Hello,

We hire out small robots to schools, clubs and robot contests, and we would like you to design one for us: a table-top humanoid kit that walks on two legs. Our hirers are mostly teenagers. The robots get dropped, grabbed by the hand and tipped over many times a week, always in dry, heated rooms. We would take 500 a year.

Our lessons and the contest class set most of the limits. It needs 17 driven joints. It may stand no taller than 420 mm, span no more than 600 mm with its arms out, and weigh no more than 2.5 kg ready to run. Each hand should carry 0.1 kg. With the body held and an arm stretched out, the hand must take 23 N pushed sideways at its tip. The robot must balance on one leg, and get up unaided after falling on its front.

It has to run on the packs that we already own and charge: 11.1 V, three cells, 1,300 mAh, 45C, 72 x 34 x 22 mm, with an XT60 plug. A teacher should be able to change a pack in two minutes with one hand tool. One switch must cut every drive. Hirers command the robot by radio from a tablet, or by USB from a laptop.

We do our own repairs on a bench with hand tools, so please keep the number of different spares low.

We can pay about 900 euros a robot without its pack, and no more than 5,000 euros for tooling in all. We take it that you have what most robot makers have: printing, moulding, machining, sheet and laminate work in house or nearby, and regular suppliers of castings, circuit boards, drives and fasteners.

Kind regards,
The hire desk

---

**What a week of hire does to each joint**

I set 1.8 kg as the mass estimate. Adding up the pieces gives about 2.0 kg, so I work the loads with 2.0 kg, plus 0.1 kg in each hand.

- Hip roll, on one leg with the body upright: (1.3 kg × 37 mm + 0.44 kg × 74 mm) × 9.81 = 0.79 N m.
- Knee, crouched to 120 degrees on both feet with the weight over the ankles: 1.7 kg / 2 × 9.81 × 66 mm = 0.55 N m.
- Hip pitch, holding a straight leg out in front: about 0.4 N m.
- Ankle pitch, with all the weight on the rear edge of one sole: 21.6 N × 68 mm = 1.5 N m. Ankle roll, on the sole's outer edge: 21.6 N × 40 mm = 0.86 N m. Both last a moment.
- Shoulders, arm level and loaded: about 0.3 N m.
- Elbow, under the sideways push: 23 N × 94 mm = 2.16 N m.
- The neck only turns the head.

**Seventeen joints, and where to spend them**

One choice is six joints a leg, with hip yaw, two an arm and one in the neck. The robot would turn neatly, but without elbows it has little to push itself up with. I take five a leg, three an arm and one in the neck; it turns by shuffling. Getting up also sets the hip's range: 100 degrees forward brings the body's weight back over the toes, by an estimate still to be tested.

**One servo for every joint**

A small servo for neck and arms would save some grams, but the elbow's 2.16 N m is the largest load of all. So all 17 joints get the same bought bus servo: 2.45 N m at stall, 0.8 N m for long, with steel gears, two ball bearings and position feedback. That is one drive on the spares shelf.

The hip has little to spare. At the allowed 2.5 kg its 0.79 N m would grow to about 1 N m, so I keep the mass well below the limit, and the robot tilts its body 15 degrees over the standing leg.

Most joints have the servo's horn on one side and an idler disc on the other, so a yoke is carried at both ends. Neck and shoulder pitch hang on the output bearings alone.

**Brackets without tools**

There are 27 kinds of bracket. Moulds or dies for them would pass 5,000 euros several times over. Printed nylon needs no tools, but it is some forty times less stiff than aluminium at equal thickness, and a bracket on a servo's end has only 4 mm, screw heads included, before the yoke swings past it. So the frame is 5052-H32 sheet, laser-cut, folded and anodised. Most of it is 1.5 mm thick, with inside radii of one thickness.

Sheet that a stalled servo or a push would bend is thicker or wider. The hand's flange carries 23 N × 65 mm across 19.2 mm of net width: 75 MPa at 2.5 mm thick. At 1.5 mm it would be 208 MPa, past the metal's 193 MPa yield. Shoulder yokes, hip yokes and the holders of the shoulder roll servos are 2 mm.

Thigh, shin and ankle are the same on both legs, which keeps spares down.

**An ankle that fits under 420 mm**

At the hip, two U brackets bolted crosswise put the pitch axis 52.5 mm below the roll axis. The same pair at the ankle would be simple, but 378 + 52.5 = 431 mm is too tall. So the ankle's two axes cross at one point, 37.5 mm above the floor. The pitch servo stands over the crossing and the roll servo behind it, in one closed frame. There is no room for an idler between the two servos, so the foot turns on the roll servo's horn at the heel and on a turned acetal pin at the toe.

The sole is 2.5 mm phenolic laminate, routed to shape, under a 1.5 mm aluminium plate. Its countersinks are 1.4 mm deep, which would leave only 0.1 mm of the plate if it stood alone.

**Arms as long as the elbow allows**

The span could be 600 mm. That would put the hand's tip 143 mm from the elbow, and 23 N there asks 3.3 N m. At 106 mm it would ask 2.44 N m, just what the servo has at 11.1 V. That is still too long: a nearly empty pack gives about 9.9 V, and there the elbow stalls at 2.45 × 9.9 / 11.1 = 2.19 N m. So I stop at 94 mm and a span of 502 mm, for 23 N × 94 mm = 2.16 N m, which leaves less arm to get up with.

**A chest that opens at both ends**

The pack lies on foam in the front of the chest, under a strap, with its socket right below. Two screws on the deck free the front cover. The controller stands on the rear wall and looks backward. An aluminium cover there would block the radio, so the hood is clear polycarbonate, bent hot.

**Current, fuses and leads**

With every servo stalled the robot draws 17 × 2.2 = 37.4 A; the pack gives 1.3 × 45 = 58 A. One chain through all servos would put the whole 37.4 A through plugs rated at 8.5 A. Nine chains of at most three servos need 6.6 A at most, and seven branch fuses guard them. A rocker switch on the back of the pelvis holds two transistors on; when it opens, every drive loses power.

The 17 bus leads have a plug at each end and a loop at each joint that they cross, held by ties or latched plugs.

**Building and mending**

The torso goes together from the pelvis upward: board carrier, battery tray, shoulder servos between their plates, deck with head, hip servos, pelvis cover. Arms and legs are built on the bench and hung on. Then the leads are plugged into the board, and hood, pack and front cover close the chest. Clinched nuts mean that nobody holds a loose nut inside. A leg comes off at its hip yoke, once its leads are unplugged and their ties cut.

**Check against the email**

- 17 joints: met.
- Height: met, 378 mm of 420. Span: met, 502 mm of 600.
- Mass: met, about 2.0 kg of 2.5 by adding up the pieces, above my 1.8 kg estimate.
- 0.1 kg a hand: met, 0.3 N m at the shoulder against 0.8; there is no gripper, so the load is screwed or tied to the hand's holes.
- 23 N at the hand: to be tested. On a nearly empty pack the push asks 2.16 N m of an elbow that stalls at 2.19, a margin of only 1%, and the 9.9 V is a guess. At 11.1 V the margin is 13%, but the elbow still holds it only for a moment, far above its lasting 0.8 N m. If it gives way, the hand must be shorter or the servo stronger. The push also puts 23 N × 196 mm = 4.5 N m on the shoulder servo's output bearings. To be tested; if they fail, the yoke needs a bearing of its own in the chest side.
- Balance on one leg: to be tested. The standing hip is close to its lasting torque, and a deep one-legged crouch takes the knee above it, so the controller must hold the tilt and keep that crouch shallow.
- Getting up, and the weekly drops, falls and grabs by the hand: to be tested. Longer hands would need a stronger elbow servo; brackets that bend must be thicker.
- Pack: met, it fits with its own plug; 22 mm and a 1 mm strap go into 24.4 mm. Change in two minutes: two screws, a strap and a plug, one hex key; time to be tested.
- One switch: met. Radio and USB: provided, range to be tested.
- Few spares: met for drives, with one kind. Brackets are many, and the soles differ left to right. One hand, turned over, serves both arms, and one toe upright both feet; a left and a right of each would make 29 kinds of bracket instead of 27. Hand tools: met for the screws, with a cross-head driver and 1.5 and 2 mm hex keys.
- Price and tooling: not costed; both must be worked out against your 900 and 5,000 euros before release. Sheet without tools, one servo type and shared leg brackets serve it.

Points that stay open: there are no brakes, so the robot sags when the switch opens, and its instructions must say to hold it first. The 30 A main fuse bears the all-stalled current only as a peak. With every joint at its lasting torque, about 13 A, the pack would last six minutes. Some poses would make the legs touch each other, or the heel touch the thigh, and only the controller prevents them, so its limits must be set and tried.

**Still to be tested before release**

The release waits for these trials: the hand and the shoulder's bearings must take the 23 N on a nearly empty pack, the arms must get the robot up, and it must balance on one leg and outlast the drops, falls and grabs. The pack change, the radio's range and the controller's limits are tried too.

design.py (build123d, millimetres) builds the pieces and their assembly, and ends with product, the parts list, where each made piece names the folder of its shop programs. Its other words: bodies: what moves as one, the first standing still; joins: how the copies of a body hold; joints: a tree, each at 0 in the pose drawn; cables: drawn only; order: each copy with the way it comes from, and how far; show: about six seconds of the product at work; yearly: how many are made in a year; spec: the ratings, loads, sizes and flows of such a product; drives: what moves each axis; tools: tool points with their payload; balances: it walks, flies, swims or balances. Part 1 of 2:

FILE: design.py
import math

from build123d import *


# Overall sizes
HEIGHT = 378.35
HEAD_RISE = 52.53  # neck horn to the tips of the ears
ARM_REACH = 198.19  # side of the chest to the tip of the hand
HIP_Z = 228.54
STANCE = 153.76  # over both soles

# Sheet: every inside radius is one thickness
T = 1.5
THICK, HAND_T = 2, 2.5  # to bear a stalled servo: shoulder yokes, hip yokes and servo holders are 2 thick, the hands 2.5
BEND = 2 * T
M2_CLEAR = 2.2
M25_CLEAR = 2.9  # medium fit, for screws that lie across bends
CLINCH_HOLE, NUT_D = 4.2, 6.3  # self-clinching nuts and standoffs M2.5
OPTION_HOLE = 3.2  # free holes for add-ons
SLOT_PLAY = 0.15  # of a tongue along its slot, and twice that across it

# Bus servo: the shaft is its z axis, the horn is on top and the case runs along x
VOLTS, STALL_AMPS = 11.1, 2.2
SERVO_NEAR, SERVO_FAR, SERVO_W, SERVO_HALF = 10, 29.5, 20, 19.5
CAP_H, GEAR_PLATE_H, BOTTOM_H = 15, 2, 4
SEAT = 20  # the land on the horn's side, and the inside of each bracket that holds a servo, from the middle
SEAT_PLAY = 0.3  # a servo is this much shorter over its lands than its bracket is wide; the screws draw the far cheek in
BOTTOM_SEAT = SEAT - SEAT_PLAY
LAND_X, CASE_EDGE = 17, 0.6
CAP_NOTCH, CAP_NOTCHES = (2.5, 0.8, 1.5), (-6, 26.5)
MOUNT_NEAR, MOUNT_FAR, MOUNT_Y = 20, 27, 7
MOUNT_DEPTH = 5.5
MOUNTS = [(x, y) for x in (MOUNT_NEAR, MOUNT_FAR) for y in (-MOUNT_Y, MOUNT_Y)]
CASE_PINS = [(9.5, -8), (9.5, 8)]
SOCKET_W, SOCKET_H = 11, 5.5
SOCKET_Z = BOTTOM_H - SERVO_HALF + SOCKET_H / 2
PLUG_W, PLUG_H, PLUG_L, PLUG_PROUD = 9.85, 4, 14, 5  # Molex Micro-Fit 43645, three poles
PLUG_GRIP = 0.04  # every plug is this much wider than its socket
SPLINE_D, SPLINE_ROOT, SPLINE_TEETH = 5.9, 5.4, 25  # standard 25T servo spline
STUB_D = 4.8

# Horn and idler disc
FACE = 24  # the face that a yoke lies on, from the servo's middle
DISC_D, DISC_T, DISC_CIRCLE = 19.5, 2.5, 16
HUB_D, HUB_H, COLLAR_D = 9.5, 2, 11.5
DISC_FOOT, DISC_LEAD = SERVO_HALF + 0.3, 0.4
IDLER_FLOAT = 0.4  # each way on its stub: it gives way as a yoke slides on, and then follows the yoke's width
SPLINE_TOP, HORN_SEAT, STUB_TOP = FACE - 0.4, FACE + 0.6, FACE + 1.4
HUB_HOLE = HUB_D + 0.3
DISC_ROOM = DISC_D + 1.5

# Yokes and holders
YOKE_W, YOKE_TIP = 21, 3
WIDE_WEB, ELBOW_WEB = 38, 32  # thin webs that a stalled servo twists
LONG_REACH, SHORT_REACH, HOLDER_REACH = 27.5, 25, 36.5  # axis to the back of the web
HOLDER_START = 16.5
YOKE_SLOT, YOKE_SLOT_BACK = (12.5, 5), 9.5
WEB_PITCH = 6.5  # two nuts along a web and two screws across it, so that two webs bolt crosswise
WEB_NUTS, WEB_SCREWS = [(-WEB_PITCH, 0), (WEB_PITCH, 0)], [(0, -WEB_PITCH), (0, WEB_PITCH)]
HIP_WEB_PITCH = 13  # the short yoke's screws stand further out, clear of the thigh's crease that swings under its web
HIP_NUTS, HIP_SCREWS = [(-HIP_WEB_PITCH, 0), (HIP_WEB_PITCH, 0)], [(0, -HIP_WEB_PITCH), (0, HIP_WEB_PITCH)]

# Chest, with heights from the waist
WAIST_Z = 264
NECK_Z = HEIGHT - HEAD_RISE
DECK = NECK_Z - T - WAIST_Z
CHEST_X, CHEST_FLAT, FLANK_X, EAR_TOP = 53, 40, 51, 69.5
CHEST_Y, FRONT_Y, FRONT_FLANK = 22, 40, 57  # depths, and the angle of the flanks
CHEST_HOLE_X, CHEST_HOLE_Z = 30, (10, 50)
SHOULDER_RISE = 46
DECK_TAB = (16.5, DECK - 8.5)  # y and z of the screws in the side plates
FOOT_SCREW = (43.5, 12)  # side plates to pelvis
TOP_SCREW, WAIST_SCREW = (30, 15.5), (22.5, 13.5)  # front cover and board carrier to the deck; pelvis cover and board carrier to the pelvis
COVER_BEND_X, COVER_TAB_X = 35, 18
COVER_PLAY = 0.3  # under the front cover, which slides in between deck and pelvis
STAY_X, STAY_TONGUE, STAY_FOOT_Y = CHEST_X - T - SEAT - BOTTOM_SEAT - T / 2, 6, 6.5  # the plates on the shoulder servos' inner lands
NECK_Y = 6
NECK_DISC_D = 31

# Pelvis, with heights from the hip roll axes
HIP_X = 37
PELVIS_TOP = WAIST_Z - HIP_Z
PELVIS_X, PELVIS_HEM, PELVIS_TIP = 49, 6, -15
PELVIS_HOLES = [(-17.75, 11.5), (17.75, 11.5)]
APRON_X, APRON_KNEE, APRON_TIP, APRON_TONGUE = 43.5, 14, (18, -9.5), 8
APRON_Y = 32
TONGUE_W = 11
SWITCH_Z, SWITCH_BODY, SWITCH_DEPTH, SWITCH_TAG = 11.5, (19, 12.7), 17.1, 3.5  # rocker switch
SWITCH_CUTOUT = (19.2, 12.9)  # standard for a 21 x 15 rocker

# Battery and controller, with heights from the waist
BATTERY, BATTERY_Z = (72, 22, 34), 14
TRAY_Y, TRAY_LEG, PAD_T = -12, 16.5, 3
PAD_FITTED = 0.7 * PAD_T  # the foam behind and beside the battery is squeezed by 30%
TRAY_SCREWS = [(-11, -3), (11, -3)]
SHOE, SHOE_Y, SHELF_X, END_TAB_Z = 10, -24, 23, 35  # the foam shoes under and beside the battery
STRAP_W, STRAP_T = 16, 1
XT60, XT60_PITCH, XT60_KEY, XT60_WALL, XT60_NOSE = (15.6, 8.2), 7.2, 2.6, 1, 7.5  # the bevelled end is minus
XT60_L, XT60_PROUD, XT60_GRIP, XT60_CUP = 16, 2, 8.5, 4  # the socket, how much of it is before its ears, the plug's grip, the solder cups
XT60_EARS, XT60_SCREW, XT60_Z = (32, 8, 4), 12.5, 7.5  # the socket sits in the tray under the battery and looks forward
CARRIER_Y, ANTENNA_ROOM, CARRIER_WINDOW = 24, (22, 38), (36, 22, 20)  # the board carrier's back; half width and foot of its notch; size and height of its window
BOARD, BOARD_R, BOARD_T, BOARD_Z, BOARD_LIFT = (88, 50), 2, 1.6, 30, 5  # it looks backward, so that its +x is the robot's right
BOARD_Y = CARRIER_Y - T + BOARD_LIFT
SPACER_X, SPACER_ROWS, SPACER_L, SPACER_AF, SPACER_STUD, SPACER_TAP = 39, (-10, 20), 25, 5, 6, 7
BOARD_HOLES, BOARD_HOLE_D = [(x, y) for x in (-SPACER_X, SPACER_X) for y in SPACER_ROWS], 2.7
SIGHT_HOLES = [(x, CHEST_HOLE_Z[0] - BOARD_Z) for x in (-CHEST_HOLE_X, CHEST_HOLE_X)]  # the lower chest holes run through the board
BACK_Y = BOARD_Y + BOARD_T + SPACER_L + T
SIDES = {"left": 1, "right": -1}
LIMB_PORTS = {"shoulder pitch": (31.5, 10.5, 90), "shoulder roll": (31.5, -3.5, 90), "hip roll": (27.3, -14.5, 180), "knee": (13.5, -14.5, 180)}
PORTS = {f"{side} {joint}": (-s * x, y, -s * turn) for joint, (x, y, turn) in LIMB_PORTS.items() for side, s in SIDES.items()}  # named for the first servo of their chain
PORTS["neck"] = (-24.5, 20.6, 180)
PORT, PORT_DEPTH, PORT_PINS, PORT_PEGS = (12.65, 5.8, 9.9), 7, [(-3, 0), (0, 0), (3, 0)], [(-6, 1.96), (6, 1.96)]  # Molex Micro-Fit 43650
POWER_PADS = [(k * XT60_PITCH / 2, -14.5) for k in (-1, 1)]  # plus and minus
SWITCH_SOCKET, PICO, PICO_PROUD, PICO_PINS = (0, -21.5), (4.25, 3.2, 4.2), 1.5, [(-0.625, -0.45), (0.625, -0.45)]  # Molex 53047
BUZZER, MAIN_FUSE = (-12.4, 13), (0, -1.2)
FLOOR_Y, ARM_NOTCH, NECK_NOTCH = 37, (16, 28), (30, 41)  # the back cover is open before this y, in its floor and between these z and x

# Leads and their ties
LEAD_D, POWER_LEAD_D, SWITCH_LEAD_D = 1.8, 2.8, 1  # thin-wall cores of 18, 14 and 26 AWG; a bus lead is three cores side by side
TIE_W, TIE_T, TIE_SLOT = 2.5, 1, (T, 3)
TIE_LOOP = (3 * LEAD_D + 0.2, THICK + LEAD_D)  # round a strip of sheet and the lead on it
SHOULDER_LOOP, SPACER_LOOP = (7.8, TIE_LOOP[1]), (5.8, SPACER_AF + LEAD_D)
TIE_SPAN = TIE_LOOP[0] + T  # between the middles of two slots
PELVIS_TIE, THIGH_TIE, SHIN_TIE, ANKLE_TIE = (21.5, 22), (15.2, -23), (-3, -24), (14.5, 14.5)  # in the sheet that each is on
SPACER_TIE = 11.5  # from the board

# Head, with heights from the neck horn's face
FACE_X, FACE_TOP = 17.5, 43.5
FACE_Y = 34.5
VISOR_POST, CHIN_POST = (4, -21, 35.5), (3, -21, 9)  # length, y and z of the standoffs
BROW, EYE, NOSE = 27.5, (3.3, 11.3, 1.7), (1.5, 3.7, 19)
CHIN = (3, 11, 15)  # bottom, top of the front, top of the sides

# Arms
ROLL_X, ROLL_DROP = 84, 9.5
SHOULDER_SLOT, SHOULDER_SLOT_AT = (10.5, 2.8), (19.5, 2.5)
SHOULDER_X = CHEST_X - T - SEAT  # middle of the shoulder pitch servo
SHOULDER_REACH = ROLL_X - SHOULDER_X - FACE
ELBOW_X = ROLL_X + 2 * HOLDER_REACH
ARM_Z = WAIST_Z + SHOULDER_RISE - ROLL_DROP
HAND_L, HAND_W = CHEST_X + ARM_REACH - ELBOW_X - LONG_REACH, 25
HAND_ROOT_HOLES = [(5.2, -5.7), (5.2, 5.7)]
HAND_HOLES = [(19.5, 8), (30.5, -8), (44, 8), (55.5, 8), (62, -5.7), (62, 5.7)]
HAND_SLOT = (51, -2.5)

# Legs
THIGH_DROP, SHIN_L = 62, 76.5
KNEE_Y = 12
THIGH_LEAN, SHIN_LEAN = 20, 7
PROW = (-21, -8.5)  # y and z of the thigh's crease from the hip pitch axis, its depth
THIGH_BRIDGES = [(3, 12), (43, 52)]  # where the sides join the front, down from the crease
SHIN_TOP, SHIN_HEM, SHIN_GUARD = 10, -37.5, 16
SHIN_Y, SHIN_POST = -20, 4  # the front leaves the knee's lead room to bend behind its plug
SHIN_RETURN, SHIN_LOBE = 7, (26, 14)  # the return's depth, clear of the thigh; height and depth of its lobe for the standoffs
SHIN_POSTS = [(9, 7), (9, 16)]  # behind the front and up from its hem
PITCH_Z = HIP_Z - LONG_REACH - SHORT_REACH
KNEE_Z = PITCH_Z - THIGH_DROP
ANKLE_Z = KNEE_Z - SHIN_L

# Ankles and feet, from the crossing of the two ankle axes
ANKLE_TOP, ANKLE_HEM = 30.5, -12.5
ANKLE_Y, ROLL_SERVO_Y = -16, 36.5
CARRIER_SIDE, CARRIER_ARM, CARRIER_EAR = SEAT - SLOT_PLAY, (3, 16), (18.5, 22.5)  # the roll servo's carrier: its half width, and z of its arms and ears
CARRIER_SCREWS = [(y, sum(CARRIER_ARM) / 2) for y in (35, 49)]
ANKLE_PINHOLES = [(-6, 6.5), (6, 6.5)]
PIVOT_BORE = 3.5
PIVOT_D, PIVOT_COLLAR, PIVOT_GAP, PIVOT_PLAY, PIVOT_FLOAT = 6, 10, 2, 0.1, 0.4
CLIP_GROOVE, CLIP_D, CLIP_T = 5, 11, 0.7  # DIN 6799
SOLE_T = 2.5
FOOT_TOP = SOLE_T + T - ANKLE_Z
TOE_Y, HEEL_Y = ANKLE_Y - PIVOT_GAP - T, ROLL_SERVO_Y + FACE + T
UPRIGHT_NECK, UPRIGHT_FOOT, WING_ANGLE, WING_L = 14.5, 16, 55, 6
SOLE_SCREW_X, SOLE_SCREW_IN = 9, 8.5
SOLE_SCREWS = [(x, y) for y in (TOE_Y + SOLE_SCREW_IN, HEEL_Y - SOLE_SCREW_IN) for x in (-SOLE_SCREW_X, SOLE_SCREW_X)]
SOLE_OUT, SOLE_IN = STANCE / 2 - HIP_X, -29.5
# Outlines of the left foot with their corner radii, the lengths
SOLE = [(SOLE_IN, -34, 3), (-25, -42, 3), (-21, -56, 2), (-11, -56, 2), (-6, -46, 2), (2.5, -46, 2), (6, -54, 2), (14, -54, 2), (16.5, -46, 2),
        (23.5, -46, 3), (SOLE_OUT, -22, 3), (SOLE_OUT, 52, 3), (29, 68, 3), (-22, 68, 3), (SOLE_IN, 58, 3)]
FOOT_PLATE = [(-25, -32, 2), (-21.5, -39, 2), (-18, -51, 2), (-9.5, -51, 2), (-5, -41, 2), (2, -41, 2), (4.5, -49, 2), (11.5, -49, 2), (14, -41, 2),
              (20, -41, 2), (34, -20, 2), (34, 50, 2), (25, 64, 2), (-19, 64, 2), (-25, 55, 2)]

X, Y, Z = Vector(1, 0, 0), Vector(0, 1, 0), Vector(0, 0, 1)
LOW = (Align.CENTER, Align.CENTER, Align.MIN)


# Sketch and sheet-metal features

def sin(degrees):
    return math.sin(math.radians(degrees))


def cos(degrees):
    return math.cos(math.radians(degrees))


def at_x(x):
    return Plane.YZ.offset(x)


def at_y(y):
    return Plane.XZ.offset(-y)


def at_z(z):
    return Plane.XY.offset(z)


def on_disc(*angles):
    """Places on the hole circle of a horn or idler."""
    return [(DISC_CIRCLE / 2 * cos(a), DISC_CIRCLE / 2 * sin(a)) for a in angles]


DISC_HOLES, DISC_SQUARE, DISC_HALF = on_disc(*range(0, 360, 45)), on_disc(45, 135, 225, 315), on_disc(-90, 0, 90)


def pair(x, y):
    return [(-x, y), (x, y)]


def four(x, y):
    return pair(x, -y) + pair(x, y)


def both_sides(half):
    """A whole outline from its right half."""
    return half + [(-c[0], *c[1:]) for c in reversed(half)]


def outline(corners, mode=Mode.ADD):
    """A polygon in the open sketch; a corner's third number is its radius."""
    with BuildSketch() as drawn:
        Polygon(*[c[:2] for c in corners], align=None)
        for x, y, radius in (c for c in corners if len(c) == 3):
            fillet(drawn.vertices().sort_by_distance((x, y, 0))[0], radius)
    add(drawn.sketch, mode=mode)


def holes(points, d):
    with Locations(*points):
        Circle(d / 2, mode=Mode.SUBTRACT)


def setback(angle, t=T):
    """From the sharp outer corner to where a bend of that angle begins."""
    return 2 * t * sin(angle / 2) / cos(angle / 2)


def bend(start, end, one, other, t=T):
    """The bend along the outer corner from start to end, between two walls that run off along one and other."""
    along, angle = Vector(end) - Vector(start), 180 - one.get_angle(other)
    inward = (other - one * other.dot(one)).normalized()
    edge = Vector(start) + one * setback(angle, t)
    with BuildSketch(Plane(edge, along, along.cross(inward))) as section:
        Rectangle(along.length, t, align=Align.MIN)
    revolve(section.sketch, Axis(edge + inward * 2 * t, inward.cross(one)), angle)


def bend_room(x0, x1, edge):
    """Sets a wall's edge back for a bend from x0 to x1, with a round-ended relief on each side."""
    with Locations(((x0 + x1) / 2, edge)):
        Rectangle(x1 - x0, 2 * BEND, mode=Mode.SUBTRACT)
    with Locations((x0 - T / 2, edge), (x1 + T / 2, edge)):  # without these slits the sheet tears
        SlotOverall(2 * (BEND + T), T, rotation=90, mode=Mode.SUBTRACT)


def hub_fork():
    """Opens a cheek toward -x, with a lead-in, so that it slides over a disc's hub."""
    holes([(0, 0)], HUB_HOLE)
    r = HUB_HOLE / 2
    outline([(0, r), (-YOKE_TIP + 1, r), (-YOKE_TIP, r + 0.7), (-YOKE_TIP, -r - 0.7), (-YOKE_TIP + 1, -r), (0, -r)], Mode.SUBTRACT)
    holes(DISC_HALF, M2_CLEAR)


def tie_slots(at):
    with Locations(at), GridLocations(TIE_SPAN, 0, 2, 1):
        Rectangle(*TIE_SLOT, mode=Mode.SUBTRACT)


def stay_slots(y):
    with Locations(*pair(STAY_X, y)):
        Rectangle(T + 2 * SLOT_PLAY, STAY_TONGUE + SLOT_PLAY, mode=Mode.SUBTRACT)


def cross_web(reach, inside, width, t=T, nuts=WEB_NUTS, bolts=WEB_SCREWS):
    """The web of a U about the z axis, with its upper bend."""
    with BuildSketch(at_x(reach)) as web:
        Rectangle(width, 2 * (inside - t))
        holes([(y, z) for z, y in nuts], CLINCH_HOLE)
        holes([(y, z) for z, y in bolts], M25_CLEAR)
    extrude(web.sketch, -t)
    bend((reach, -width / 2, inside + t), (reach, width / 2, inside + t), -X, -Z, t)


def cheek(root, web, neck, tip, width, radius):
    """A cheek along x: as wide as its web at the root, it narrows to its own width at the neck."""
    flare = [(root - 3, web / 2), (neck, width / 2)] if web > width else []
    half = [(root, web / 2), *flare, (tip, width / 2, radius)]
    outline(half + [(c[0], -c[1], *c[2:]) for c in reversed(half)])


# Yokes and holders

def yoke(reach, web, t, nuts=WEB_NUTS, bolts=WEB_SCREWS):
    with BuildPart() as part:
        cross_web(reach, FACE, web, t, nuts, bolts)
        with BuildSketch(at_z(FACE)):
            cheek(reach - 2 * t, web, YOKE_TIP, -YOKE_TIP, YOKE_W, 2)
            hub_fork()
            with Locations((reach - YOKE_SLOT_BACK, 0)):
                SlotOverall(*YOKE_SLOT, rotation=90, mode=Mode.SUBTRACT)
        extrude(amount=t)
        mirror(about=Plane.XY)
    return part.part


def make_hip_yoke():
    return yoke(LONG_REACH, YOKE_W, THICK, nuts=HIP_NUTS)


def make_long_yoke():
    return yoke(LONG_REACH, WIDE_WEB, T)


def make_short_yoke():
    return yoke(SHORT_REACH, WIDE_WEB, T, bolts=HIP_SCREWS)


def holder(web, t):
    with BuildPart() as part:
        cross_web(HOLDER_REACH, SEAT, web, t)
        with BuildSketch(at_z(SEAT)):
            cheek(HOLDER_REACH - 2 * t, web, MOUNT_NEAR, HOLDER_START, SERVO_W, 1.5)
            holes(MOUNTS + [(MOUNT_FAR, 0)], M2_CLEAR)
        extrude(amount=t)
        mirror(about=Plane.XY)
    return part.part


def make_servo_holder():
    return holder(SERVO_W, THICK)


def make_elbow_holder():
    return holder(ELBOW_WEB, T)


def make_shoulder_yoke():
    """About the roll axis z; the web lies on the pitch horn at +x, and y is up."""
    low, high, root = -6, 21, SHOULDER_REACH - 2 * THICK
    with BuildPart() as part:
        with BuildSketch(at_x(SHOULDER_REACH)):
            with Locations(((low + high) / 2, 0)):
                Rectangle(high - low, 2 * (FACE - THICK))
            holes([(ROLL_DROP, 0)], HUB_HOLE)
            holes([(ROLL_DROP + y, z) for y, z in DISC_SQUARE], M2_CLEAR)
        extrude(amount=-THICK)
        bend((SHOULDER_REACH, low, FACE + THICK), (SHOULDER_REACH, high, FACE + THICK), -X, -Z, THICK)
        with BuildSketch(at_z(FACE)):
            w = YOKE_W / 2
            outline([(root, high), (23, high, 2), (20.5, 18, 2), (2, w, 2), (-YOKE_TIP, w, 2), (-YOKE_TIP, -w, 2), (17, -w, 5), (root, low)])
            hub_fork()
            with Locations(SHOULDER_SLOT_AT):
                SlotOverall(*SHOULDER_SLOT, rotation=90, mode=Mode.SUBTRACT)
        extrude(amount=THICK)
        mirror(about=Plane.XY)
    return part.part


def make_hand():
    """The left hand, toward +x; turned over, it is the right one."""
    w, front, root = HAND_W / 2, -YOKE_W / 2, 2 * HAND_T
    with BuildPart() as part:
        with BuildSketch(at_y(front)):
            outline([(root, -w), (HAND_L, -w, 1), (HAND_L, w, 1), (root, w)])
            holes(HAND_HOLES, OPTION_HOLE)
            with Locations(HAND_SLOT):
                RectangleRounded(11, 7, 2.5, mode=Mode.SUBTRACT)
        extrude(amount=-HAND_T)
        bend((0, front, -w), (0, front, w), X, Y, HAND_T)
        with BuildSketch(at_x(0)):  # flange on the elbow yoke
            outline([(front + root, -w), (-front, -w, 3), (-front, w, 3), (front + root, w)])
            holes([(y, z) for z, y in WEB_NUTS], M25_CLEAR)
        extrude(amount=HAND_T)
        with BuildSketch(at_y(front)):  # the holes beside the bend
            with Locations(*HAND_ROOT_HOLES):
                Circle(OPTION_HOLE / 2)
        extrude(amount=-root, mode=Mode.SUBTRACT)
    return part.part


# Chest

def make_chest_side():
    """Its outer face is x = 0; the foot turns in under the chest."""
    foot_y, foot_end = FOOT_SCREW[1] + 5, FOOT_SCREW[0] - CHEST_X - 5
    with BuildPart() as part:
        with BuildSketch(at_x(0)):
            outline(both_sides([(CHEST_Y, 0, 1.5), (CHEST_Y, DECK, 3), (13, EAR_TOP, 3)]))
            bend_room(-foot_y, foot_y, 0)
            holes([(0, SHOULDER_RISE)], DISC_ROOM)
            holes([(y, SHOULDER_RISE - x) for x, y in MOUNTS], M2_CLEAR)
            holes(pair(*DECK_TAB), M25_CLEAR)
        extrude(amount=-T)
        bend((0, -foot_y, 0), (0, foot_y, 0), Z, -X)
        with BuildSketch(at_z(0)):
            outline([(-BEND, -foot_y), (-BEND, foot_y), (foot_end, foot_y, 2), (foot_end, -foot_y, 2)])
            holes([(FOOT_SCREW[0] - CHEST_X, y) for y in (-FOOT_SCREW[1], FOOT_SCREW[1])], CLINCH_HOLE)
        extrude(amount=T)
    return part.part


def make_shoulder_stay():
    """It holds a shoulder servo's inner land; its tongues stand in the pelvis and in the deck."""
    w, top = SERVO_W / 2, DECK - T - SLOT_PLAY

    def tongue(y, root, way):
        half, tip = STAY_TONGUE / 2, root + way * T
        outline([(y - half, root), (y - half, tip, 0.5), (y + half, tip, 0.5), (y + half, root)][::-way])

    with BuildPart() as part:
        with BuildSketch(at_x(-T / 2)):
            heel, knee = STAY_FOOT_Y - STAY_TONGUE / 2 - 1, SHOULDER_RISE - SERVO_FAR - 1
            outline([(heel, SLOT_PLAY), (w, SLOT_PLAY), (w, top, 2), (-w, top, 2), (-w, knee, 2), (heel, knee / 2, 3)])
            tongue(0, top, 1)
            tongue(STAY_FOOT_Y, SLOT_PLAY, -1)
            holes([(0, SHOULDER_RISE)], HUB_HOLE)
            holes([(y, SHOULDER_RISE - x) for x, y in MOUNTS], M2_CLEAR)
        extrude(amount=T)
    return part.part


def make_deck():
    """Its top face is z = 0; four tabs turn down inside the side plates, clear of the servos."""
    x, y, tab_in = CHEST_X - T, CHEST_Y - 0.5, 11.5
    nut_y, nut_z = DECK_TAB[0], DECK_TAB[1] - DECK
    with BuildPart() as part:
        with BuildSketch(at_z(0)):
            Rectangle(2 * (x - BEND), 2 * y)
            holes([(0, NECK_Y)], HUB_HOLE)
            holes([(a, NECK_Y + b) for a, b in DISC_SQUARE], M2_CLEAR)
            holes(four(*TOP_SCREW), M25_CLEAR)
            stay_slots(0)
        extrude(amount=-T)
        for s in (1, -1):
            bend((x, s * tab_in, 0), (x, s * y, 0), -X, -Z)
            with BuildSketch(at_x(x)):
                outline([(s * tab_in, -BEND), (s * y, -BEND), (s * y, nut_z - 5, 2), (s * tab_in, nut_z - 5, 2)])
                holes([(s * nut_y, nut_z)], CLINCH_HOLE)
            extrude(amount=-T)
        mirror(about=Plane.YZ)
    return part.part


def make_neck_disc():
    with BuildPart() as part:
        with BuildSketch():
            Circle(NECK_DISC_D / 2)
            holes([(0, 0)], HUB_HOLE)
            holes(DISC_SQUARE, M2_CLEAR)
        extrude(amount=T)
    return part.part


def make_chest_front():
    """Two slanted flanks, a lid that is screwed under the deck, and two tongues that slide in on the pelvis until they meet its nuts."""
    low, top, flat = COVER_PLAY, DECK - T, CHEST_FLAT - setback(FRONT_FLANK)
    flank = Plane((CHEST_FLAT, -FRONT_Y, 0), (cos(FRONT_FLANK), sin(FRONT_FLANK), 0), (sin(FRONT_FLANK), -cos(FRONT_FLANK), 0))
    length, root = (FLANK_X - CHEST_FLAT) / cos(FRONT_FLANK), BEND - FRONT_Y
    with BuildPart() as part:
        with BuildSketch(at_y(-FRONT_Y)):
            outline(both_sides([(flat, low), (flat, top)]))
            bend_room(-COVER_BEND_X, COVER_BEND_X, top)
            bend_room(COVER_TAB_X, COVER_BEND_X, low)
            bend_room(-COVER_BEND_X, -COVER_TAB_X, low)
            holes([p for z in CHEST_HOLE_Z for p in pair(CHEST_HOLE_X, z)], OPTION_HOLE)
        extrude(amount=-T)
        bend((CHEST_FLAT, -FRONT_Y, low), (CHEST_FLAT, -FRONT_Y, top), -X, flank.x_dir)
        with BuildSketch(flank):
            outline([(setback(FRONT_FLANK), low), (length, low, 4), (length, top, 4), (setback(FRONT_FLANK), top)])
        extrude(amount=-T)
        bend((-COVER_BEND_X, -FRONT_Y, top), (COVER_BEND_X, -FRONT_Y, top), -Z, Y)
        with BuildSketch(at_z(top)):
            lip = 5 - TOP_SCREW[1]
            outline(both_sides([(COVER_BEND_X, root), (COVER_BEND_X, root + 2), (CHEST_FLAT, root + 2, 1), (46.5, -CHEST_Y, 1), (COVER_BEND_X, lip, 2)]))
            holes(pair(TOP_SCREW[0], -TOP_SCREW[1]), CLINCH_HOLE)
        extrude(amount=-T)
        bend((COVER_TAB_X, -FRONT_Y, low), (COVER_BEND_X, -FRONT_Y, low), Z, Y)
        with BuildSketch(at_z(low)):
            nut_x, stop, tip = WAIST_SCREW[0] + NUT_D / 2 + COVER_PLAY, -WAIST_SCREW[1] - NUT_D / 2 - COVER_PLAY, 5 - WAIST_SCREW[1]
            outline([(COVER_TAB_X, root), (COVER_BEND_X, root), (COVER_BEND_X, tip, 2), (nut_x, tip, 2), (nut_x, stop, 1), (COVER_TAB_X, stop, 1)])
        extrude(amount=T)
        mirror(about=Plane.YZ)
    return part.part


def make_board_carrier():
    """The chest's rear wall, between pelvis and deck. It is cut away behind the antenna, and round the battery's leads and the main fuse's pins."""
    x, top, root = BOARD[0] / 2, DECK - T, CARRIER_Y - BEND
    with BuildPart() as part:
        with BuildSketch(at_y(CARRIER_Y)):
            outline(both_sides([(x, BEND, 3), (x, top - BEND, 3), (ANTENNA_ROOM[0], top - BEND, 1), (*ANTENNA_ROOM, 4)]))
            with Locations((0, CARRIER_WINDOW[2])):
                RectangleRounded(*CARRIER_WINDOW[:2], 4, mode=Mode.SUBTRACT)
            holes([(a, BOARD_Z + b) for a, b in BOARD_HOLES], CLINCH_HOLE)
            holes(pair(CHEST_HOLE_X, CHEST_HOLE_Z[0]), OPTION_HOLE)
        extrude(amount=T)
        for (nut_x, nut_y), z, way in ((TOP_SCREW, top, -1), (WAIST_SCREW, 0, 1)):
            a, b = nut_x - 6, nut_x + 6
            bend((a, CARRIER_Y, z), (b, CARRIER_Y, z), Z * way, -Y)
            with BuildSketch(at_z(z)):
                outline([(a, root), (a, nut_y - 5, 2), (b, nut_y - 5, 2), (b, root)])
                holes([(nut_x, nut_y)], CLINCH_HOLE)
            extrude(amount=way * T)
        mirror(about=Plane.YZ)
    return part.part


def make_chest_back():
    """A clear hood over the controller, which radio and lamp pass. Its ways for leads and USB plug are open to the front, so that it comes off alone."""
    x, root, edge = FLANK_X - BEND, BACK_Y - BEND, CHEST_Y + 0.5
    inner, (low, high), (a, b) = FLANK_X - T - 0.8, ARM_NOTCH, NECK_NOTCH
    with BuildPart() as part:
        with BuildSketch(at_y(BACK_Y)):
            outline(both_sides([(x, BEND), (x, DECK - BEND)]))
        extrude(amount=T)
        bend((FLANK_X, BACK_Y, BEND + 1), (FLANK_X, BACK_Y, DECK - BEND - 1), -X, -Y)
        with BuildSketch(at_x(FLANK_X)):
            outline([(root, 0, 1), (root, DECK, 1), (edge, DECK, 2), (edge, high, 2), (FLOOR_Y + 1, high, 3), (FLOOR_Y + 1, low, 3), (edge, low, 2), (edge, 0, 2)])
        extrude(amount=-T)
        mirror(about=Plane.YZ)
        bend((1 - x, BACK_Y, DECK), (x - 1, BACK_Y, DECK), -Z, -Y)
        with BuildSketch(at_z(DECK)):
            outline([(inner, root), (-inner, root), (-inner, edge, 1), (a, edge, 2), (a, FLOOR_Y + 1, 3), (b, FLOOR_Y + 1, 3), (b, edge, 2), (inner, edge, 1)])
        extrude(amount=-T)
        bend((1 - x, BACK_Y, 0), (x - 1, BACK_Y, 0), Z, -Y)
        with BuildSketch(at_z(0)):
            outline(both_sides([(inner, FLOOR_Y, 1), (inner, root)]))
        extrude(amount=T)
        with BuildSketch(at_y(BACK_Y) * Pos(0, BOARD_Z)):  # screws, the lower chest holes, and pinholes for the buzzer
            for points, d in ((BOARD_HOLES, M25_CLEAR), (SIGHT_HOLES, OPTION_HOLE), ([(-BUZZER[0], BUZZER[1])], T)):
                with Locations(*points):
                    Circle(d / 2)
            with Locations((-BUZZER[0], BUZZER[1])), PolarLocations(3.5, 6):
                Circle(T / 2)
        extrude(amount=T, mode=Mode.SUBTRACT)
    return part.part


def make_battery_tray():
    x, top, shelf = BATTERY[0] / 2 + PAD_FITTED + T, BATTERY_Z + BATTERY[2], BATTERY_Z - PAD_T - T
    shelf_in, shelf_out, tip = SHELF_X - SHOE / 2, SHELF_X + SHOE / 2, SHOE_Y - SHOE / 2 - 1
    gap = STRAP_W / 2 + 1  # between its legs, for the strap and the battery's socket
    with BuildPart() as part:
        with BuildSketch(at_y(TRAY_Y)):
            outline(both_sides([(gap, BATTERY_Z, 0.5), (gap, BEND), (TRAY_LEG, BEND), (TRAY_LEG, shelf + BEND), (x - BEND, shelf + BEND, 2), (x - BEND, top, 2)]))
            holes(pair(XT60_SCREW, XT60_Z), M25_CLEAR)
        extrude(amount=-T)
        bend((gap, TRAY_Y, 0), (TRAY_LEG, TRAY_Y, 0), Z, Y)
        with BuildSketch(at_z(0)):
            outline(both_sides([(TRAY_LEG, TRAY_Y + BEND), (TRAY_LEG, TRAY_SCREWS[0][1] + 5, 2)]))
            holes(TRAY_SCREWS, CLINCH_HOLE)
        extrude(amount=T)
        bend((shelf_in, TRAY_Y + T, shelf), (shelf_out, TRAY_Y + T, shelf), Z, -Y)
        with BuildSketch(at_z(shelf)):
            outline([(shelf_in, TRAY_Y - T), (shelf_out, TRAY_Y - T), (shelf_out, tip, 2), (shelf_in, tip, 2)])
        extrude(amount=T)
        low, high = END_TAB_Z - SHOE / 2 - 1, END_TAB_Z + SHOE / 2 + 1
        bend((x, TRAY_Y + T, low), (x, TRAY_Y + T, high), -X, -Y)
        with BuildSketch(at_x(x)):
            outline([(TRAY_Y - T, low), (TRAY_Y - T, high), (tip, high, 2), (tip, low, 2)])
        extrude(amount=-T)
        mirror(about=Plane.YZ)
    return part.part


def make_battery_pad():
    with BuildPart() as part:
        with BuildSketch():
            RectangleRounded(BATTERY[0] - 2, BATTERY[2] - 2, 2)
        extrude(amount=PAD_T)
    return part.part


def make_battery_shoe():
    with BuildPart() as part:
        with BuildSketch():
            RectangleRounded(SHOE, SHOE, 2)
        extrude(amount=PAD_T)
    return part.part


def make_controller():
    with BuildPart() as part:
        with BuildSketch():
            RectangleRounded(*BOARD, BOARD_R)
            holes(BOARD_HOLES, BOARD_HOLE_D)
            holes(SIGHT_HOLES, OPTION_HOLE)
            holes(POWER_PADS, 3)
            holes([MAIN_FUSE], 2.4)  # for the peg of its holder
            with Locations(*[Location((x, y), turn) for x, y, turn in PORTS.values()]):
                holes(PORT_PINS, 1.02)
                holes(PORT_PEGS, 1.27)
            with Locations(SWITCH_SOCKET):
                holes(PICO_PINS, 0.5)
        extrude(amount=BOARD_T)
    return part.part


# Pelvis

def make_pelvis_frame():
    y, root = SEAT + T, PELVIS_TOP - BEND
    tongue_in, tongue_out, lead_way = WAIST_SCREW[0] - TONGUE_W / 2 - 0.5, WAIST_SCREW[0] + TONGUE_W / 2 + 0.5, 6
    with BuildPart() as part:
        with BuildSketch(at_z(PELVIS_TOP)):
            Rectangle(2 * PELVIS_X, 2 * (y - BEND))
            holes(four(*FOOT_SCREW) + pair(*WAIST_SCREW) + TRAY_SCREWS, M25_CLEAR)
            holes(pair(WAIST_SCREW[0], -WAIST_SCREW[1]), CLINCH_HOLE)
            stay_slots(STAY_FOOT_Y)
        extrude(amount=-T)
        bend((-tongue_in, -y, PELVIS_TOP), (tongue_in, -y, PELVIS_TOP), Y, -Z)
        bend((tongue_out, -y, PELVIS_TOP), (PELVIS_X, -y, PELVIS_TOP), Y, -Z)
        bend((lead_way, y, PELVIS_TOP), (PELVIS_X, y, PELVIS_TOP), -Y, -Z)
        with BuildSketch(at_y(-SEAT), at_y(y)):
            inner = HIP_X - DISC_ROOM / 2
            outline(both_sides([(4.5, PELVIS_TIP + 2.5), (7, PELVIS_TIP), (21, PELVIS_TIP, 1), (24.5, -2), (inner, -2), (inner, 0), (HIP_X, 0),
                                (HIP_X, PELVIS_HEM), (PELVIS_X, PELVIS_HEM, 1), (PELVIS_X, root)]))
            holes(pair(HIP_X, 0), DISC_ROOM)
            holes([p for x, dx in MOUNTS for p in pair(HIP_X + dx, x)], M2_CLEAR)
            holes(PELVIS_HOLES, OPTION_HOLE)
        extrude(amount=T)
        mirror(about=Plane.YZ)
        with BuildSketch(at_y(-SEAT)):  # slots for the cover's tongues
            with Locations((0, APRON_TIP[1] + T / 2)):
                Rectangle(2 * APRON_TONGUE + 0.6, T + 1)
            with Locations(*pair(WAIST_SCREW[0], root)):
                Rectangle(tongue_out - tongue_in, 1)
        extrude(amount=T, mode=Mode.SUBTRACT)
        with BuildSketch(at_y(y)):  # the switch's cut-out and the way for its cores, slots for two ties, and room for the hips' leads below
            with Locations((0, SWITCH_Z)):
                Rectangle(*SWITCH_CUTOUT)
            with Locations((0, root)):
                RectangleRounded(2 * lead_way, 16, 3)
            with Locations(*pair(*PELVIS_TIE)), GridLocations(TIE_SPAN, 0, 2, 1):
                Rectangle(*TIE_SLOT)
            outline(both_sides([(HIP_X, PELVIS_TIP), (HIP_X, 1)]))
        extrude(amount=T, mode=Mode.SUBTRACT)
    return part.part


def make_pelvis_cover():
    top, (tip_x, tip_z), root = PELVIS_TOP - T, APRON_TIP, BEND - APRON_Y
    x, stop = APRON_X - BEND, -SEAT - T - 0.5
    with BuildPart() as part:
        with BuildSketch(at_y(-APRON_Y)):
            outline(both_sides([(tip_x, tip_z), (x, APRON_KNEE - 2), (x, top - BEND)]))
            bend_room(-APRON_TONGUE, APRON_TONGUE, tip_z)
            holes(PELVIS_HOLES, OPTION_HOLE)
            holes(pair(HIP_X - DISC_CIRCLE / 2, 0), 6)  # room for the driver at the inner horn screws
        extrude(amount=-T)
        bend((APRON_X, -APRON_Y, APRON_KNEE), (APRON_X, -APRON_Y, top - BEND - 1), -X, Y)
        with BuildSketch(at_x(APRON_X)):
            outline([(root, APRON_KNEE), (stop - 1.5, APRON_KNEE, 1.5), (stop - 1.5, top - BEND - 1, 1.5), (root, top - BEND - 1)])
        extrude(amount=-T)
        bend((1 - x, -APRON_Y, top), (x - 1, -APRON_Y, top), -Z, Y)
        with BuildSketch(at_z(top)):  # two tongues reach under the pelvis's web
            a, b, tip = WAIST_SCREW[0] - TONGUE_W / 2, WAIST_SCREW[0] + TONGUE_W / 2, 4.5 - WAIST_SCREW[1]
            outline(both_sides([(x - 1, root), (x - 1, stop, 1.5), (b, stop), (b, tip, 2), (a, tip, 2), (a, stop)]))
            holes(pair(WAIST_SCREW[0], -WAIST_SCREW[1]), M25_CLEAR)
        extrude(amount=-T)
        bend((-APRON_TONGUE, -APRON_Y, tip_z), (APRON_TONGUE, -APRON_Y, tip_z), Z, Y)
        with BuildSketch(at_z(tip_z)):
            outline(both_sides([(APRON_TONGUE, root), (APRON_TONGUE, 2 - SEAT, 1.5)]))
        extrude(amount=T)
        mirror(about=Plane.YZ)
    return part.part


# Head

def make_face_plate():
    seat, root = FACE - SEAT, BEND - FACE_Y
    low, shelf_x = seat - T + BEND, 11
    with BuildPart() as part:
        with BuildSketch(at_y(-FACE_Y)):
            outline(both_sides([(FACE_X - BEND, low), (FACE_X - BEND, FACE_TOP)]))
            with Locations(*pair((EYE[0] + EYE[1]) / 2, BROW - EYE[2] / 2)):
                Rectangle(EYE[1] - EYE[0], EYE[2], mode=Mode.SUBTRACT)
            outline(both_sides([(NOSE[1], NOSE[2]), (NOSE[0], BROW - EYE[2])]), Mode.SUBTRACT)
        extrude(amount=-T)
        bend((FACE_X, -FACE_Y, low + 1), (FACE_X, -FACE_Y, FACE_TOP), -X, Y)
        with BuildSketch(at_x(FACE_X)):
            outline([(root, low + 1), (root + 3, seat), (-9, seat), (-5, -1, 1.5), (5, -1, 1.5), (12, 8, 3), (12, BROW - 2, 3), (-7, BROW - 2, 3),
                     (-12, FACE_TOP, 3), (root, FACE_TOP)])
            holes([VISOR_POST[1:], CHIN_POST[1:]], CLINCH_HOLE)
        extrude(amount=-T)
        bend((-shelf_x, -FACE_Y, seat - T), (shelf_x, -FACE_Y, seat - T), Z, Y)
        with BuildSketch(at_z(seat)):  # the shelf that the neck servo stands on
            outline(both_sides([(shelf_x, root), (shelf_x, -HOLDER_START, 1.5)]))
            holes([(y, -x) for x, y in MOUNTS], M2_CLEAR)
        extrude(amount=-T)
        mirror(about=Plane.YZ)
    return part.part


def head_band(post, low, high, side):
    """A U that lies on the face and is screwed to one standoff in each cheek."""
    x, y = FACE_X + post[0], -FACE_Y - T
    with BuildPart() as part:
        with BuildSketch(at_y(y)):
            outline(both_sides([(x - BEND, low), (x - BEND, high)]))
        extrude(amount=-T)
        bend((x, y, low), (x, y, high), -X, Y)
        with BuildSketch(at_x(x)):
            outline([(y + BEND, low), *side, (y + BEND, high)])
            holes([post[1:]], M25_CLEAR)
        extrude(amount=-T)
        mirror(about=Plane.YZ)
    return part.part


def make_visor():
    ears = [(-26, BROW, 2), (-19, 20, 2), (-9, 20, 2), (-5, BROW, 2), (-5, 40, 2), (3, HEAD_RISE, 1), (-7, HEAD_RISE, 2), (-20, FACE_TOP, 2)]
    return head_band(VISOR_POST, BROW, FACE_TOP, ears)


def make_chin_guard():
    low, high, top = CHIN
    return head_band(CHIN_POST, low, high, [(-12, low, 2), (-8, top, 1.5), (-24, top, 2), (-29, high, 2)])


# Legs

THIGH_DOWN, THIGH_IN = Vector(0, sin(THIGH_LEAN), -cos(THIGH_LEAN)), Vector(0, cos(THIGH_LEAN), sin(THIGH_LEAN))
SHIN_UP, SHIN_IN = Vector(0, -sin(SHIN_LEAN), cos(SHIN_LEAN)), Vector(0, cos(SHIN_LEAN), sin(SHIN_LEAN))
SHIN_FRONT = (SHIN_TOP - SHIN_HEM) / cos(SHIN_LEAN)


def on_thigh(down, inward):
    """y and z of a place below the thigh's crease and behind its front."""
    return tuple(Vector(0, *PROW) + THIGH_DOWN * down + THIGH_IN * inward)[1:]


def on_knee_servo(up, back):
    return tuple(Vector(0, KNEE_Y, -THIGH_DROP) - THIGH_DOWN * up + THIGH_IN * back)[1:]


def on_shin(inward, up):
    """y and z of a place behind the shin's front and above its hem."""
    return tuple(Vector(0, SHIN_Y, SHIN_HEM) + SHIN_IN * inward + SHIN_UP * up)[1:]


def make_thigh():
    """About the hip pitch axis: a channel for two servos, whose front turns back above the crease."""
    x, crease, start = SEAT + T, Vector(0, *PROW), setback(2 * THIGH_LEAN)
    (first, _), (_, last) = THIGH_BRIDGES
    up, back = Vector(0, sin(THIGH_LEAN), cos(THIGH_LEAN)), THIGH_TIE[0] + TIE_LOOP[0] / 2
    with BuildPart() as part:
        with BuildSketch(Plane(crease, X, -THIGH_IN)):
            outline(both_sides([(x - BEND, -last), (x - BEND, -start)]))
        extrude(amount=-T)
        bend(crease - X * (x - BEND), crease + X * (x - BEND), THIGH_DOWN, up)
        with BuildSketch(Plane(crease, X, X.cross(up))):
            length = (SERVO_NEAR - PROW[1]) / cos(THIGH_LEAN)
            outline(both_sides([(x - BEND, start), (x - BEND, 4), (SERVO_HALF, 7), (SERVO_HALF, length, 1)]))
        extrude(amount=-T)
        for a, b in THIGH_BRIDGES:
            bend(crease + X * x + THIGH_DOWN * a, crease + X * x + THIGH_DOWN * b, -X, THIGH_IN)
        with BuildSketch(at_x(x)):
            outline([on_thigh(first, BEND), (*on_thigh(first, 7), 2), (-7, -14, 3), (11, -14, 3), (back, -19, 2), (back, -28, 5),
                     (*on_knee_servo(15, 11), 3), (*on_knee_servo(15, -2), 2), (*on_thigh(last, 7), 2), on_thigh(last, BEND)])
            with Locations((THIGH_TIE[0] - TIE_SPAN / 2, THIGH_TIE[1])):  # its tie goes round the edge
                Rectangle(*TIE_SLOT, mode=Mode.SUBTRACT)
            holes([(y, -z) for z, y in MOUNTS] + [on_knee_servo(*m) for m in MOUNTS], M2_CLEAR)
        extrude(amount=-T)
        mirror(about=Plane.YZ)
    return part.part


def shin_side(front):
    """A side of the shin from the knee axis down to the ankle axis; front is how far it begins behind the shin's front."""
    r = YOKE_W / 2 + 0.5
    outline([on_shin(front, 0), (-r, SHIN_HEM - 12, 5), (-r, -SHIN_L - 10, 8), (r, -SHIN_L - 10, 8), (r, 8, 8), (-9, SHIN_GUARD, 2),
             (SHIN_Y + 1, SHIN_GUARD, 1.5), on_shin(front, SHIN_FRONT)])
    for z in (0, -SHIN_L):
        holes([(0, z)], HUB_HOLE)
        holes([(a, z + b) for a, b in DISC_SQUARE], M2_CLEAR)


def make_shin():
    """One side and the front, which ends in a return for the other side's standoffs.
    The return runs the whole height, with no notch: the front carries the torque across from the ankle's horn to the knee's."""
    side, back, hem = -FACE - T, FACE - SHIN_POST + T, Vector(0, SHIN_Y, SHIN_HEM)
    rise, depth = SHIN_LOBE
    with BuildPart() as part:
        with BuildSketch(Plane(hem, X, -SHIN_IN)):
            outline([(side + BEND, 0), (back - BEND, 0), (back - BEND, SHIN_FRONT), (side + BEND, SHIN_FRONT)])
        extrude(amount=-T)
        bend(hem + X * side, hem + X * side + SHIN_UP * SHIN_FRONT, X, SHIN_IN)
        with BuildSketch(at_x(side)):
            shin_side(BEND)
        extrude(amount=T)
        bend(hem + X * back, hem + X * back + SHIN_UP * SHIN_FRONT, -X, SHIN_IN)
        with BuildSketch(at_x(back)):
            outline([on_shin(BEND, 0), (*on_shin(SHIN_RETURN, 0), 2), (*on_shin(depth, 4), 2), (*on_shin(depth, rise - 7), 2), (*on_shin(SHIN_RETURN, rise), 8),
                     (*on_shin(SHIN_RETURN, SHIN_FRONT), 3), on_shin(BEND, SHIN_FRONT)])
            holes([on_shin(*p) for p in SHIN_POSTS], CLINCH_HOLE)
        extrude(amount=-T)
    return part.part


def make_shin_plate():
    with BuildPart() as part:
        with BuildSketch(at_x(0)):
            shin_side(BEND)
            holes([on_shin(*p) for p in SHIN_POSTS], M25_CLEAR)
            tie_slots(SHIN_TIE)
        extrude(amount=T)
    return part.part


def make_ankle_front():
    """A U round the pitch servo, on all eight of its holes; the sides run on, under the swing of the shin, to forks that take the carrier's ears."""
    x, root, r = SEAT + T, ANKLE_Y + BEND, DISC_ROOM / 2
    stop, end, low, high = ROLL_SERVO_Y + SEAT, ROLL_SERVO_Y + SEAT + 2 * T, CARRIER_EAR[0] - SLOT_PLAY / 2, CARRIER_EAR[1] + SLOT_PLAY / 2
    with BuildPart() as part:
        with BuildSketch(at_y(ANKLE_Y)):
            outline(both_sides([(x - BEND, ANKLE_HEM), (x - BEND, ANKLE_TOP), (15.5, ANKLE_TOP), (12.5, ANKLE_TOP - 2.5)]))
            holes([(0, 0)], PIVOT_D)
            holes(ANKLE_PINHOLES, T)
        extrude(amount=-T)
        bend((x, ANKLE_Y, ANKLE_HEM), (x, ANKLE_Y, ANKLE_TOP), -X, Y)
        with BuildSketch(at_x(x)):
            outline([(root, ANKLE_HEM), (-r, ANKLE_HEM, 1), (-r, 0), (0, 0), (0, 7), (28, 7, 2), (31, CARRIER_ARM[0], 2), (end, CARRIER_ARM[0], 2),
                     (end, low, 0.8), (stop, low), (stop, high), (end, high, 0.8), (end, high + 3, 1.5), (50, high + 3, 3), (45, 22, 3),
                     (23, 22, 5), (12, ANKLE_TOP, 2), (root, ANKLE_TOP)])
            holes([(0, 0)], DISC_ROOM)
            holes([(y, z) for z, y in MOUNTS], M2_CLEAR)
            holes(CARRIER_SCREWS, M25_CLEAR)
            tie_slots(ANKLE_TIE)
        extrude(amount=-T)
        mirror(about=Plane.YZ)
    return part.part

def make_ankle_carrier():
    """It carries the roll servo and closes the ankle's frame; its ears set the horn in line with the toe pivot."""
    x, y, (low, high), (ear_low, ear_high) = CARRIER_SIDE, ROLL_SERVO_Y + SEAT + T, CARRIER_ARM, CARRIER_EAR
    with BuildPart() as part:
        with BuildSketch(at_y(y)):
            outline(both_sides([(x - BEND, low), (x - BEND, ear_low, 0.7), (SEAT + T, ear_low, 0.5), (SEAT + T, ear_high, 0.5), (15, ear_high, 1), (11, ANKLE_TOP, 2)]))
            holes([(0, 0)], DISC_ROOM)
            holes([(dx, z) for z, dx in MOUNTS], M2_CLEAR)
        extrude(amount=T)
        bend((x, y, low), (x, y, high), -X, -Y)
        with BuildSketch(at_x(x)):
            tip = CARRIER_SCREWS[0][0] - 5
            outline([(y - BEND, low), (y - BEND, high), (tip, high, 3), (tip, low, 3)])
            holes(CARRIER_SCREWS, CLINCH_HOLE)
        extrude(amount=-T)
        mirror(about=Plane.YZ)
    return part.part


PIVOT_LEAD, PIVOT_PRESS, PIVOT_TAIL = 0.3, 0.08, 1.2
SPIGOT_R, JOURNAL_R = (PIVOT_D + PIVOT_PRESS) / 2, (PIVOT_D - PIVOT_PLAY) / 2
COLLAR_T, PIVOT_END = PIVOT_GAP - PIVOT_FLOAT, PIVOT_GAP + T + 0.8
GROOVE_TOP = -T - 0.1
GROOVE_FOOT = GROOVE_TOP - CLIP_T - 0.05
PIVOT_START = GROOVE_FOOT - PIVOT_TAIL


def make_ankle_pivot():
    """A hollow pin: pressed into the ankle's front below z = 0 and clipped behind it, with a thrust collar and a journal for the toe upright."""
    with BuildPart() as part:
        with BuildSketch(Plane.XZ):
            outline([(PIVOT_BORE / 2, PIVOT_START), (JOURNAL_R - PIVOT_LEAD, PIVOT_START), (JOURNAL_R, PIVOT_START + PIVOT_LEAD), (JOURNAL_R, GROOVE_FOOT),
                     (CLIP_GROOVE / 2, GROOVE_FOOT), (CLIP_GROOVE / 2, GROOVE_TOP), (JOURNAL_R, GROOVE_TOP), (SPIGOT_R, GROOVE_TOP + PIVOT_LEAD), (SPIGOT_R, 0),
                     (PIVOT_COLLAR / 2, 0), (PIVOT_COLLAR / 2, COLLAR_T), (JOURNAL_R, COLLAR_T), (JOURNAL_R, PIVOT_END - PIVOT_LEAD),
                     (JOURNAL_R - PIVOT_LEAD, PIVOT_END), (PIVOT_BORE / 2, PIVOT_END)])
        revolve(axis=Axis.Z)
    return part.part


def upright_foot(half):
    """The bend and the flange that stand on the foot plate, behind an upright whose outer face is y = 0."""
    bend((-half, 0, FOOT_TOP), (half, 0, FOOT_TOP), Z, Y)
    with BuildSketch(at_z(FOOT_TOP)) as flange:
        outline(both_sides([(half, BEND), (half, UPRIGHT_FOOT, 2)]))
        holes(pair(SOLE_SCREW_X, SOLE_SCREW_IN), CLINCH_HOLE)
    extrude(flange.sketch, T)


def toe_upright(half):
    with BuildPart() as part:
        with BuildSketch(at_y(0)):
            outline(both_sides([(half, FOOT_TOP + BEND), (half, ANKLE_HEM, 3), (9.5, 10, 3)]))
            holes([(0, 0)], PIVOT_D)
            holes(ANKLE_PINHOLES, T)
        extrude(amount=-T)
        upright_foot(half)
    return part.part


def make_toe_upright():
    """For both feet, with a stiffening wing on each side."""
    half, low, high = UPRIGHT_NECK - setback(WING_ANGLE), FOOT_TOP + BEND + 0.5, -17.5
    wing = Plane((UPRIGHT_NECK, T, 0), (cos(WING_ANGLE), -sin(WING_ANGLE), 0), (-sin(WING_ANGLE), -cos(WING_ANGLE), 0))
    upright = toe_upright(half)
    with BuildPart() as part:
        add(upright)
        bend((UPRIGHT_NECK, T, low), (UPRIGHT_NECK, T, high), -X, wing.x_dir)
        with BuildSketch(wing):
            outline([(setback(WING_ANGLE), low), (WING_L, low, 1), (WING_L, high, 1), (setback(WING_ANGLE), high)])
        extrude(amount=T)
        mirror(about=Plane.YZ)
    return part.part


def make_heel_upright():
    half = UPRIGHT_NECK - 1
    with BuildPart() as part:
        with BuildSketch(at_y(0)):
            outline(both_sides([(half, FOOT_TOP + BEND), (half, ANKLE_HEM, 3), (10.5, 10.5, 6)]))
            holes([(0, 0)], HUB_HOLE)
            holes(DISC_SQUARE, M2_CLEAR)
        extrude(amount=-T)
        upright_foot(half)
    return part.part


def make_foot_plate():
    with BuildPart() as part:
        with BuildSketch():
            outline(FOOT_PLATE)
            holes(SOLE_SCREWS, M25_CLEAR)
        extrude(amount=T)
    return part.part


SINK_D = 5.7  # for ISO 10642 M2.5


def make_left_sole():
    with BuildPart() as part:
        with BuildSketch():
            outline(SOLE)
        extrude(amount=SOLE_T)
        with Locations(Plane.XY.reverse()), Locations(*[(x, -y) for x, y in SOLE_SCREWS]):
            CounterSinkHole(M25_CLEAR / 2, SINK_D / 2, counter_sink_angle=90)
    return part.part


def make_right_sole():
    left = make_left_sole()
    with BuildPart() as part:
        mirror(left, about=Plane.YZ)
    return part.part


# The bought servo: four case shells, the bus socket and the output shaft

def case_shell(z0, z1):
    with BuildSketch(at_z(z0)) as plan:
        with Locations(((SERVO_FAR - SERVO_NEAR) / 2, 0)):
            RectangleRounded(SERVO_NEAR + SERVO_FAR, SERVO_W, 1.5)
    extrude(plan.sketch, z1 - z0)


def mounting_land(s, seat):
    """The raised land on the top (1) or bottom (-1) of the case, with its four M2 holes; its sloping edges lead it into a bracket."""
    with BuildSketch(at_z(s * SERVO_HALF)) as land:
        with Locations(((LAND_X + SERVO_FAR - CASE_EDGE) / 2, 0)):
            RectangleRounded(SERVO_FAR - CASE_EDGE - LAND_X, SERVO_W - 2 * CASE_EDGE, 1.5 - CASE_EDGE)
    extrude(land.sketch, seat - SERVO_HALF, dir=Z * s, taper=45)
    with BuildSketch(at_z(s * seat)) as tapped:
        with Locations(*MOUNTS):
            Circle(1)
    extrude(tapped.sketch, -s * MOUNT_DEPTH, mode=Mode.SUBTRACT)
    with BuildSketch(at_z(s * SERVO_HALF)) as pins:
        with Locations(*CASE_PINS):
            Circle(0.75)
    extrude(pins.sketch, -s * (BOTTOM_H - 0.5), mode=Mode.SUBTRACT)


def spline():
    with BuildSketch(at_z(DISC_FOOT)) as teeth:
        steps = range(2 * SPLINE_TEETH)
        outline([((SPLINE_ROOT if k % 2 else SPLINE_D) / 2 * cos(k * 180 / SPLINE_TEETH), (SPLINE_ROOT if k % 2 else SPLINE_D) / 2 * sin(k * 180 / SPLINE_TEETH)) for k in steps])
    return teeth.sketch


def make_servo_gear_cap():
    with BuildPart() as part:
        case_shell(SERVO_HALF - CAP_H, SERVO_HALF)
        chamfer(part.edges().group_by(Axis.Z)[-1], CASE_EDGE)
        mounting_land(1, SEAT)
        Hole(SPLINE_D / 2 + 0.03)
    return part.part


def make_servo_gear_plate():
    with BuildPart() as part:
        case_shell(SERVO_HALF - CAP_H - GEAR_PLATE_H, SERVO_HALF - CAP_H)
    return part.part


def make_servo_body():
    with BuildPart() as part:
        case_shell(BOTTOM_H - SERVO_HALF, SERVO_HALF - CAP_H - GEAR_PLATE_H)
        with Locations((0, 0, SOCKET_Z)):
            Box(SOCKET_W, SERVO_W, SOCKET_H, mode=Mode.SUBTRACT)
        with Locations(*[(x, y, -SEAT) for x, y in MOUNTS]):  # room for the screws' tips
            Cylinder(M2_CLEAR / 2, MOUNT_DEPTH, align=LOW, mode=Mode.SUBTRACT)
    return part.part


def make_servo_bottom_cap():
    with BuildPart() as part:
        case_shell(-SERVO_HALF, BOTTOM_H - SERVO_HALF)
        chamfer(part.edges().group_by(Axis.Z)[0], CASE_EDGE)
        mounting_land(-1, BOTTOM_SEAT)
        with Locations(*[(x, s * (SERVO_W - CAP_NOTCH[1]) / 2, -SERVO_HALF + CAP_NOTCH[2]) for x in CAP_NOTCHES for s in (1, -1)]):
            Box(*CAP_NOTCH[:2], BOTTOM_H, align=(Align.CENTER, Align.CENTER, Align.MAX), mode=Mode.SUBTRACT)
        with Locations((0, 0, -DISC_FOOT)):
            Cylinder(4, DISC_FOOT - SERVO_HALF, align=LOW)
        with Locations((0, 0, -STUB_TOP)):
            Cylinder(STUB_D / 2, STUB_TOP - SERVO_HALF, align=LOW)
            Cylinder(1.5, 7.5, align=LOW, mode=Mode.SUBTRACT)
    return part.part


def plug_section(grip=0):
    """A three-pole bus plug with its key rib, across its way in."""
    Rectangle(PLUG_W + grip, PLUG_H)
    with Locations((0, PLUG_H / 2)):
        Rectangle(2, 1)


def make_servo_socket():  # it fills the tunnel through the case
    with BuildPart() as part:
        with Locations((0, 0, SOCKET_Z)):
            Box(SOCKET_W, SERVO_W, SOCKET_H)
        with BuildSketch(at_y(SERVO_W / 2), at_y(PLUG_L - PLUG_PROUD - SERVO_W / 2)):
            with Locations((0, SOCKET_Z)):
                Rectangle(PLUG_W, PLUG_H)
            with Locations((0, SOCKET_Z + PLUG_H / 2)):
                Rectangle(2, 1)
        extrude(amount=PLUG_L - PLUG_PROUD, mode=Mode.SUBTRACT)
    return part.part


def make_servo_output():
    with BuildPart() as part:
        with BuildSketch(at_z(SERVO_HALF - CAP_H + 0.05)):
            Circle(SPLINE_D / 2)
        extrude(amount=DISC_FOOT - SERVO_HALF + CAP_H - 0.05)
        extrude(spline(), SPLINE_TOP - DISC_FOOT)
        with Locations((0, 0, SPLINE_TOP)):
            Hole(1.5, 6.5)
    return part.part


def disc(bore, foot, seat):
    """A horn or an idler: collar, disc with eight M2 holes and a lead-in for the yoke, and a hub with a recess for the centre screw."""
    under, top = FACE - DISC_T, FACE + HUB_H
    with BuildPart() as part:
        with BuildSketch(Plane.XZ):
            outline([(bore / 2, foot), (COLLAR_D / 2, foot), (COLLAR_D / 2, under), (DISC_D / 2, under), (DISC_D / 2, FACE - DISC_LEAD), (DISC_D / 2 - DISC_LEAD, FACE),
                     (HUB_D / 2, FACE), (HUB_D / 2, top - 0.3), (HUB_D / 2 - 0.3, top), (3.1, top), (3.1, seat), (bore / 2, seat)])
        revolve(axis=Axis.Z)
        with Locations(*DISC_HOLES):
            Hole(1)
    return part.part


def make_horn():
    blank = disc(OPTION_HOLE, DISC_FOOT, HORN_SEAT)
    with BuildPart() as part:
        add(blank)
        extrude(spline(), SPLINE_TOP - DISC_FOOT, mode=Mode.SUBTRACT)
    return part.part


def make_idler():
    return disc(STUB_D + 0.1, DISC_FOOT + IDLER_FLOAT, STUB_TOP - IDLER_FLOAT)


# Bought electrical parts

def make_bus_plug():
    """Its back, where the wires leave, is z = 0."""
    with BuildPart() as part:
        with BuildSketch():
            plug_section(PLUG_GRIP)
        extrude(amount=-PLUG_L)
    return part.part


def solder_pins(places, d):
    with Locations(*[(x, y, -BOARD_T - 1.2) for x, y in places]):
        Cylinder(d / 2, BOARD_T + 1.2, align=LOW)


def make_bus_socket():
    with BuildPart() as part:
        Box(*PORT, align=LOW)
        with BuildSketch(at_z(PORT[2] - PORT_DEPTH)):
            plug_section()
        extrude(amount=PORT_DEPTH, mode=Mode.SUBTRACT)
        solder_pins(PORT_PINS, 0.85)
    return part.part
